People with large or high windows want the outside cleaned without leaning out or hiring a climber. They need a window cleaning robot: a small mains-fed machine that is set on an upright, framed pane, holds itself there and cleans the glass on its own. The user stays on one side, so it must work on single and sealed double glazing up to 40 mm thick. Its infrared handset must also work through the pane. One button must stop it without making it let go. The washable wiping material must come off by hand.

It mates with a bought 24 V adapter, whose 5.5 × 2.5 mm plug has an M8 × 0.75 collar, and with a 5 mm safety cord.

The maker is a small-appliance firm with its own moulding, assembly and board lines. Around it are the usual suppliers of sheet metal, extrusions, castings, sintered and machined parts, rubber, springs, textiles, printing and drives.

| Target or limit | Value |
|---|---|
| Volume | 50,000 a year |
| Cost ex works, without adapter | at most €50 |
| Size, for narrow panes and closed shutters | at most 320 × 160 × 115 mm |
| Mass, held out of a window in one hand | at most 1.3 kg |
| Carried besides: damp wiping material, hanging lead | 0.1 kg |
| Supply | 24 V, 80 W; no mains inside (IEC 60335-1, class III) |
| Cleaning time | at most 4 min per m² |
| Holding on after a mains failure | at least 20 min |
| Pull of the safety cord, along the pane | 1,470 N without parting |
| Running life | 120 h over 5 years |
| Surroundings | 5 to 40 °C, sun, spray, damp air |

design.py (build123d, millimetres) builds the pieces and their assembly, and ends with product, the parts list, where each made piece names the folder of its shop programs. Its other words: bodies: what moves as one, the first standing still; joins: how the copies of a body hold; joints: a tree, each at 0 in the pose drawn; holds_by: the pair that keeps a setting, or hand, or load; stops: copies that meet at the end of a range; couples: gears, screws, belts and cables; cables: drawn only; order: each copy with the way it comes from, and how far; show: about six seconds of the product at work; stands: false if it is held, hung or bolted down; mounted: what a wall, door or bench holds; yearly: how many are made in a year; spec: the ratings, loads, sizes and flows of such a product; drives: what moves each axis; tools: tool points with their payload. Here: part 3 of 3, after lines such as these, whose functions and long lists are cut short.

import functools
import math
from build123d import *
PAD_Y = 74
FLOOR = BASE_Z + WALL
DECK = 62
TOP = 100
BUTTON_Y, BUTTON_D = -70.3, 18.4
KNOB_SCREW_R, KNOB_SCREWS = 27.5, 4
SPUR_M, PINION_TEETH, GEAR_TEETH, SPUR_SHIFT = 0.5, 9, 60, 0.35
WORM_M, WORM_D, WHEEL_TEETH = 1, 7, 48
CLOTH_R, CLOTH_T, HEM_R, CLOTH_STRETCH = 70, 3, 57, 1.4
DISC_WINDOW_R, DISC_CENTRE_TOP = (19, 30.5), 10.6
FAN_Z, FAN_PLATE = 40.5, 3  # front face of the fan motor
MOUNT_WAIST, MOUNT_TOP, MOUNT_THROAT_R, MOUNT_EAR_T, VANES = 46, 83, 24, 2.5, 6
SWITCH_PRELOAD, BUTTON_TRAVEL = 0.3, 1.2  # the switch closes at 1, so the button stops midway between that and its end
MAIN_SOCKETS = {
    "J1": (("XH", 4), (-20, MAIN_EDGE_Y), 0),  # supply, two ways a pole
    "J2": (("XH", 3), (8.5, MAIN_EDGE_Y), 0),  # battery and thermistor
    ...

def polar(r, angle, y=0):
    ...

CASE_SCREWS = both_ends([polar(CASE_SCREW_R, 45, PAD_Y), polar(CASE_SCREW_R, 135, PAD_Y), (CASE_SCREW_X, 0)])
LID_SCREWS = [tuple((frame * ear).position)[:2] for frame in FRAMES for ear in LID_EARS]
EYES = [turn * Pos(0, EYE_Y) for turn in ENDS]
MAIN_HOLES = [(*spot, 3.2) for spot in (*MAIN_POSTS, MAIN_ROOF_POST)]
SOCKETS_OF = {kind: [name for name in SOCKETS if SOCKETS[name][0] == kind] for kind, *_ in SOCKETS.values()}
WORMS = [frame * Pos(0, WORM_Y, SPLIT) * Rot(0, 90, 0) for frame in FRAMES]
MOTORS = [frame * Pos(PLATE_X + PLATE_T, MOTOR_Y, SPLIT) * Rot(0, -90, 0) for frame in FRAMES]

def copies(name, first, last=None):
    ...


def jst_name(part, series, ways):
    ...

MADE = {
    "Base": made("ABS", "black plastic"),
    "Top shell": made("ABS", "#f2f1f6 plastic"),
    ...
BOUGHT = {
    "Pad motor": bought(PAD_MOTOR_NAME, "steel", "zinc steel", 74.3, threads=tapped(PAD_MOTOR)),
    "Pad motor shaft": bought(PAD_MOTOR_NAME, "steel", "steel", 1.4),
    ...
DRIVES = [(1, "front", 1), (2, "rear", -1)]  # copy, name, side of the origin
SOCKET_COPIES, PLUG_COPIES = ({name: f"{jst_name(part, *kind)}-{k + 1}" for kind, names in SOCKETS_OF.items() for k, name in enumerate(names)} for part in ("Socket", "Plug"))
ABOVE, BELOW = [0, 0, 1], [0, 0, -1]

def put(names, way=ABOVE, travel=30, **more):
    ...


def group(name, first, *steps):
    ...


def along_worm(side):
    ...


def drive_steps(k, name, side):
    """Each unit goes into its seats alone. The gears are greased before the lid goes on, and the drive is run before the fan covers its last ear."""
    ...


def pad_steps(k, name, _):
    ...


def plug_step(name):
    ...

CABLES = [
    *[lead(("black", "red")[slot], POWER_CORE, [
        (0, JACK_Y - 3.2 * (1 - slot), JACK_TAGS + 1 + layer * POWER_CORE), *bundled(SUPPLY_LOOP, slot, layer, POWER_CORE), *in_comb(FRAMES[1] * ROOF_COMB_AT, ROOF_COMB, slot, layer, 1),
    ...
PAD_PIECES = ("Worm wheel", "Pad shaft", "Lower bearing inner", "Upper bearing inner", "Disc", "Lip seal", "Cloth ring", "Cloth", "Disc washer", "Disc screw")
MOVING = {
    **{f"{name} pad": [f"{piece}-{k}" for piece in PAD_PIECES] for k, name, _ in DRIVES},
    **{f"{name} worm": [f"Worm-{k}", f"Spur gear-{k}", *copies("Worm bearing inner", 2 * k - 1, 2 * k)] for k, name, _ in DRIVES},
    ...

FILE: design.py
COUNTS = {
    **dict.fromkeys((*PAD_PIECES, "Grip", "Rope sleeve", "Gear lid", "Pad motor", "Pad motor shaft", "Motor plate", "Pinion", "Spur gear", "Worm",
                     "Lower bearing outer", "Upper bearing outer", "Fan motor screw"), 2),
    **dict.fromkeys(("Worm bearing inner", "Worm bearing outer", "Pad motor screw", "Long screw", "Small screw"), 4),
    **{jst_name(part, *kind): len(names) for part in ("Socket", "Plug") for kind, names in SOCKETS_OF.items()},
    "Screw": len(LID_SCREWS) + len(EYES) + len(MAIN_HOLES) + KNOB_SCREWS + len(CASE_SCREWS),
}
ALL_COPIES = [copy for name in (*MADE, *BOUGHT) for copy in copies(name, 1, COUNTS.get(name, 1))]

product = {
    "name": "Window cleaning robot",
    "yearly": 50000,
    "pieces": {**{name: {"folder": name.lower().replace(" ", "_"), **piece} for name, piece in MADE.items()}, **BOUGHT},
    # The free pad spins against the body's swing, six times as fast, so that its friction helps the swing and the other pad stays put.
    "bodies": {**MOVING, "chassis": [copy for copy in ALL_COPIES if not any(copy in body for body in MOVING.values())]},
    "joins": [
        ["Panel-1", "Top shell-1", "glue"], ["Knob disc-1", "Knob-1", "glue"], ["Side strip-1", "Top shell-1", "glue"], ["Warning strip-1", "Top shell-1", "glue"], ["Window-1", "Base-1", "glue"],
        ["Battery pad-1", "Base-1", "glue"], ["Battery-1", "Battery pad-1", "glue"],
        ["Impeller insert-1", "Fan motor shaft-1", "press"], ["Impeller-1", "Impeller insert-1", "overmould"], ["Impeller shroud-1", "Impeller-1", "weld"],
        ["Switch-1", "Button board-1", "solder"], ["Button-1", "Switch key-1", "press"], ["Vacuum sensor-1", "Main board-1", "solder"], ["Pressure tube-1", "Base-1", "press"],
        ["Duct gasket-1", "Duct cover-1", "glue"],
        *[[copy, "Side board-1" if name == "side" else "Main board-1", "solder"] for name, copy in SOCKET_COPIES.items()],
        *[[PLUG_COPIES[name], copy, "press"] for name, copy in SOCKET_COPIES.items()],  # contacts and two small detents hold them
        *[join for k, _, _ in DRIVES for join in (
            [f"Grip-{k}", "Top shell-1", "glue"],
            [f"Pinion-{k}", f"Pad motor shaft-{k}", "press"], [f"Spur gear-{k}", f"Worm-{k}", "press"], [f"Worm wheel-{k}", f"Pad shaft-{k}", "press"],
            *[[ring, f"Worm-{k}", "press"] for ring in copies("Worm bearing inner", 2 * k - 1, 2 * k)],
            [f"Lower bearing outer-{k}", "Base-1", "press"], [f"Upper bearing inner-{k}", f"Pad shaft-{k}", "press"],
            [f"Lip seal-{k}", f"Disc-{k}", "press"], [f"Cloth ring-{k}", f"Disc-{k}", "snap"])],
    ],
    "joints": [
        {"name": "front pad", "type": "hinge", "on": "front pad", "moves": "chassis", "at": [0, PAD_Y, FLOOR], "axis": BELOW},
        {"name": "rear pad", "type": "hinge", "on": "chassis", "moves": "rear pad", "at": [0, -PAD_Y, FLOOR], "axis": ABOVE},
        {"name": "fan", "type": "hinge", "on": "chassis", "moves": "impeller", "at": [0, 0, FAN_Z], "axis": ABOVE},
        *[{"name": f"{name} worm", "type": "hinge", "on": "chassis", "moves": f"{name} worm", "at": list(WORMS[k - 1].position), "axis": along_worm(side)} for k, name, side in DRIVES],
        *[{"name": f"{name} rotor", "type": "hinge", "on": "chassis", "moves": f"{name} rotor", "at": list(MOTORS[k - 1].position), "axis": along_worm(side)} for k, name, side in DRIVES],
        {"name": "button", "type": "slide", "on": "chassis", "moves": "button", "at": [0, BUTTON_Y, DECK], "axis": BELOW, "range": [0, BUTTON_TRAVEL], "holds_by": ["Switch-1", "Switch key-1"]},
    ],
    "stops": [{"joint": "button", "at": 0, "between": ["Button-1", "Top shell-1"]}, {"joint": "button", "at": BUTTON_TRAVEL, "between": ["Button-1", "Button board-1"]}],
    "couples": [couple for k, name, _ in DRIVES for couple in (
        {"follows": f"{name} worm", "drive": f"{name} pad", "ratio": WHEEL_TEETH, "between": [f"Worm-{k}", f"Worm wheel-{k}"]},
        {"follows": f"{name} rotor", "drive": f"{name} worm", "ratio": -GEAR_TEETH / PINION_TEETH, "between": [f"Pinion-{k}", f"Spur gear-{k}"]})],
    # Pads: 0.008 N m x 320 x 0.54 = 1.37 N m at 7500 rpm / 320 = 23 rpm; the current limit gives 2.4 N m. The 0.54 is the spur pair's 0.95
    # and the greased worm's 0.57, at a friction of 0.1. The wheel's teeth then bear 24 MPa at the root, and 43 at the limit.
    # Fan: 2800 Pa at 6.5 l/s presses each pad on with 38 N, and friction holds 19 N a pad against a weight of 11 N.
    # On the battery the robot stands still, and 1500 Pa at 27 W hold 20 N for 20 minutes with 9 of its 11.8 Wh.
    "drives": [
        *[{"joint": f"{name} pad", "by": [f"Pad motor-{k}", f"Pad motor shaft-{k}"], "rated": 1.37, "peak": 2.4, "speed": 140} for k, name, _ in DRIVES],
        {"joint": "fan", "by": ["Fan motor-1", "Fan motor shaft-1"], "rated": 0.02, "peak": 0.03, "speed": 135000},
    ],
    "tools": [{"on": f"Cloth-{k}", "at": [0, side * PAD_Y, 0], "payload_kg": 0.05} for k, _, side in DRIVES],
    "stands": False, "mounted": ["Cloth-1"],  # at work it hangs on the pane by suction, not by screws; at rest it stands on its pads
    "cables": CABLES,
    "order": [
        {"put": ["Base-1"]},
        put("Window-1", BELOW, 5),
        group("side board", "Side board-1", put(SOCKET_COPIES["side"], travel=10)), put("@side board"), put(copies("Small screw", 1, 2), travel=10), plug_step("side"),
        put("Pressure tube-1", travel=10), put(copies("Rope sleeve", 1, 2), travel=15), put(copies("Screw", 7, 8), travel=15),
        group("cover", "Duct cover-1", put("Duct gasket-1", BELOW, 15)), put("@cover"),
        *[step for drive in DRIVES for step in drive_steps(*drive)],
        # The welded impeller is balanced before it is pressed on
        group("impeller", "Impeller insert-1", put("Impeller-1", travel=10), put("Impeller shroud-1", BELOW, 10)),
        group("fan", "Fan mount-1", put(["Fan motor-1", "Fan motor shaft-1"], travel=60), put(copies("Fan motor screw", 1, 2), BELOW, 10), put("@impeller", BELOW, 15)),
        put("@fan"), put(copies("Long screw", 1, 4), travel=15),
        group("main board", "Main board-1", put([SOCKET_COPIES[name] for name in MAIN_SOCKETS], travel=10), put("Vacuum sensor-1", BELOW, 10)),
        put("@main board"), put(copies("Screw", 9, 12), travel=15),
        put("Battery pad-1"), put("Battery-1", travel=40),
        *[plug_step(name) for name in ("J2", "J3", "J4", "J5", "J7")],
        group("switch", "Button board-1", put(["Switch-1", "Switch key-1"], travel=10), put("Button-1", travel=15)),
        group("shell", "Top shell-1", put("Panel-1", travel=10), put("Grip-1", (1, 0, 1), 15), put("Grip-2", (-1, 0, 1), 15), put("Side strip-1", (1, 0, 0), 10), put("Warning strip-1", (-1, 0, 0), 10),
              put("Knob-1", travel=20), put(copies("Screw", 13, 16), BELOW, 15), put("Knob disc-1", travel=10),
              put("@switch", BELOW, 15), put(copies("Small screw", 3, 4), BELOW, 10), put("Jack-1", BELOW, 15), put("Jack nut-1", travel=10)),
        # The finished shell is held over the chassis while its two leads are pressed into their combs and plugged in
        plug_step("J1"), plug_step("J6"),
        put("@shell", travel=75), put(copies("Screw", 17, 22), BELOW, 35),
        *[step for drive in DRIVES for step in pad_steps(*drive)],
    ],
    "show": [
        {"move": {"button": BUTTON_TRAVEL}, "seconds": 0.3},
        {"move": {"button": 0, "fan": 720}, "seconds": 0.5},
        {"move": {"front pad": -30, "rear pad": -180, "fan": 2520}, "seconds": 1.4},
        {"move": {"front pad": 30, "rear pad": 180, "fan": 6120}, "seconds": 2.8},
        {"move": {"front pad": 0, "rear pad": 0, "fan": 7920}, "seconds": 1.4},
    ],
    "spec": {
        "size": [2 * CLOTH_R, 2 * (PAD_Y + CLOTH_R), TOP],
        "grams": 1020,
        "volts": 24, "watts": 80,
        "loads": [*[{"joint": f"{name} pad", "newton_metres": 2.4} for _, name, _ in DRIVES], {"on": "Rope sleeve-1", "newtons": 1470, "way": [0, 1, 0]}],
        "flows": [{"of": "air", "in": [*polar(sum(DISC_WINDOW_R) / 2, 15, side * PAD_Y), DISC_CENTRE_TOP], "out": [MOUNT_THROAT_R - 3, 0, MOUNT_TOP - 2], "bore": 3} for _, _, side in DRIVES],
    },
}
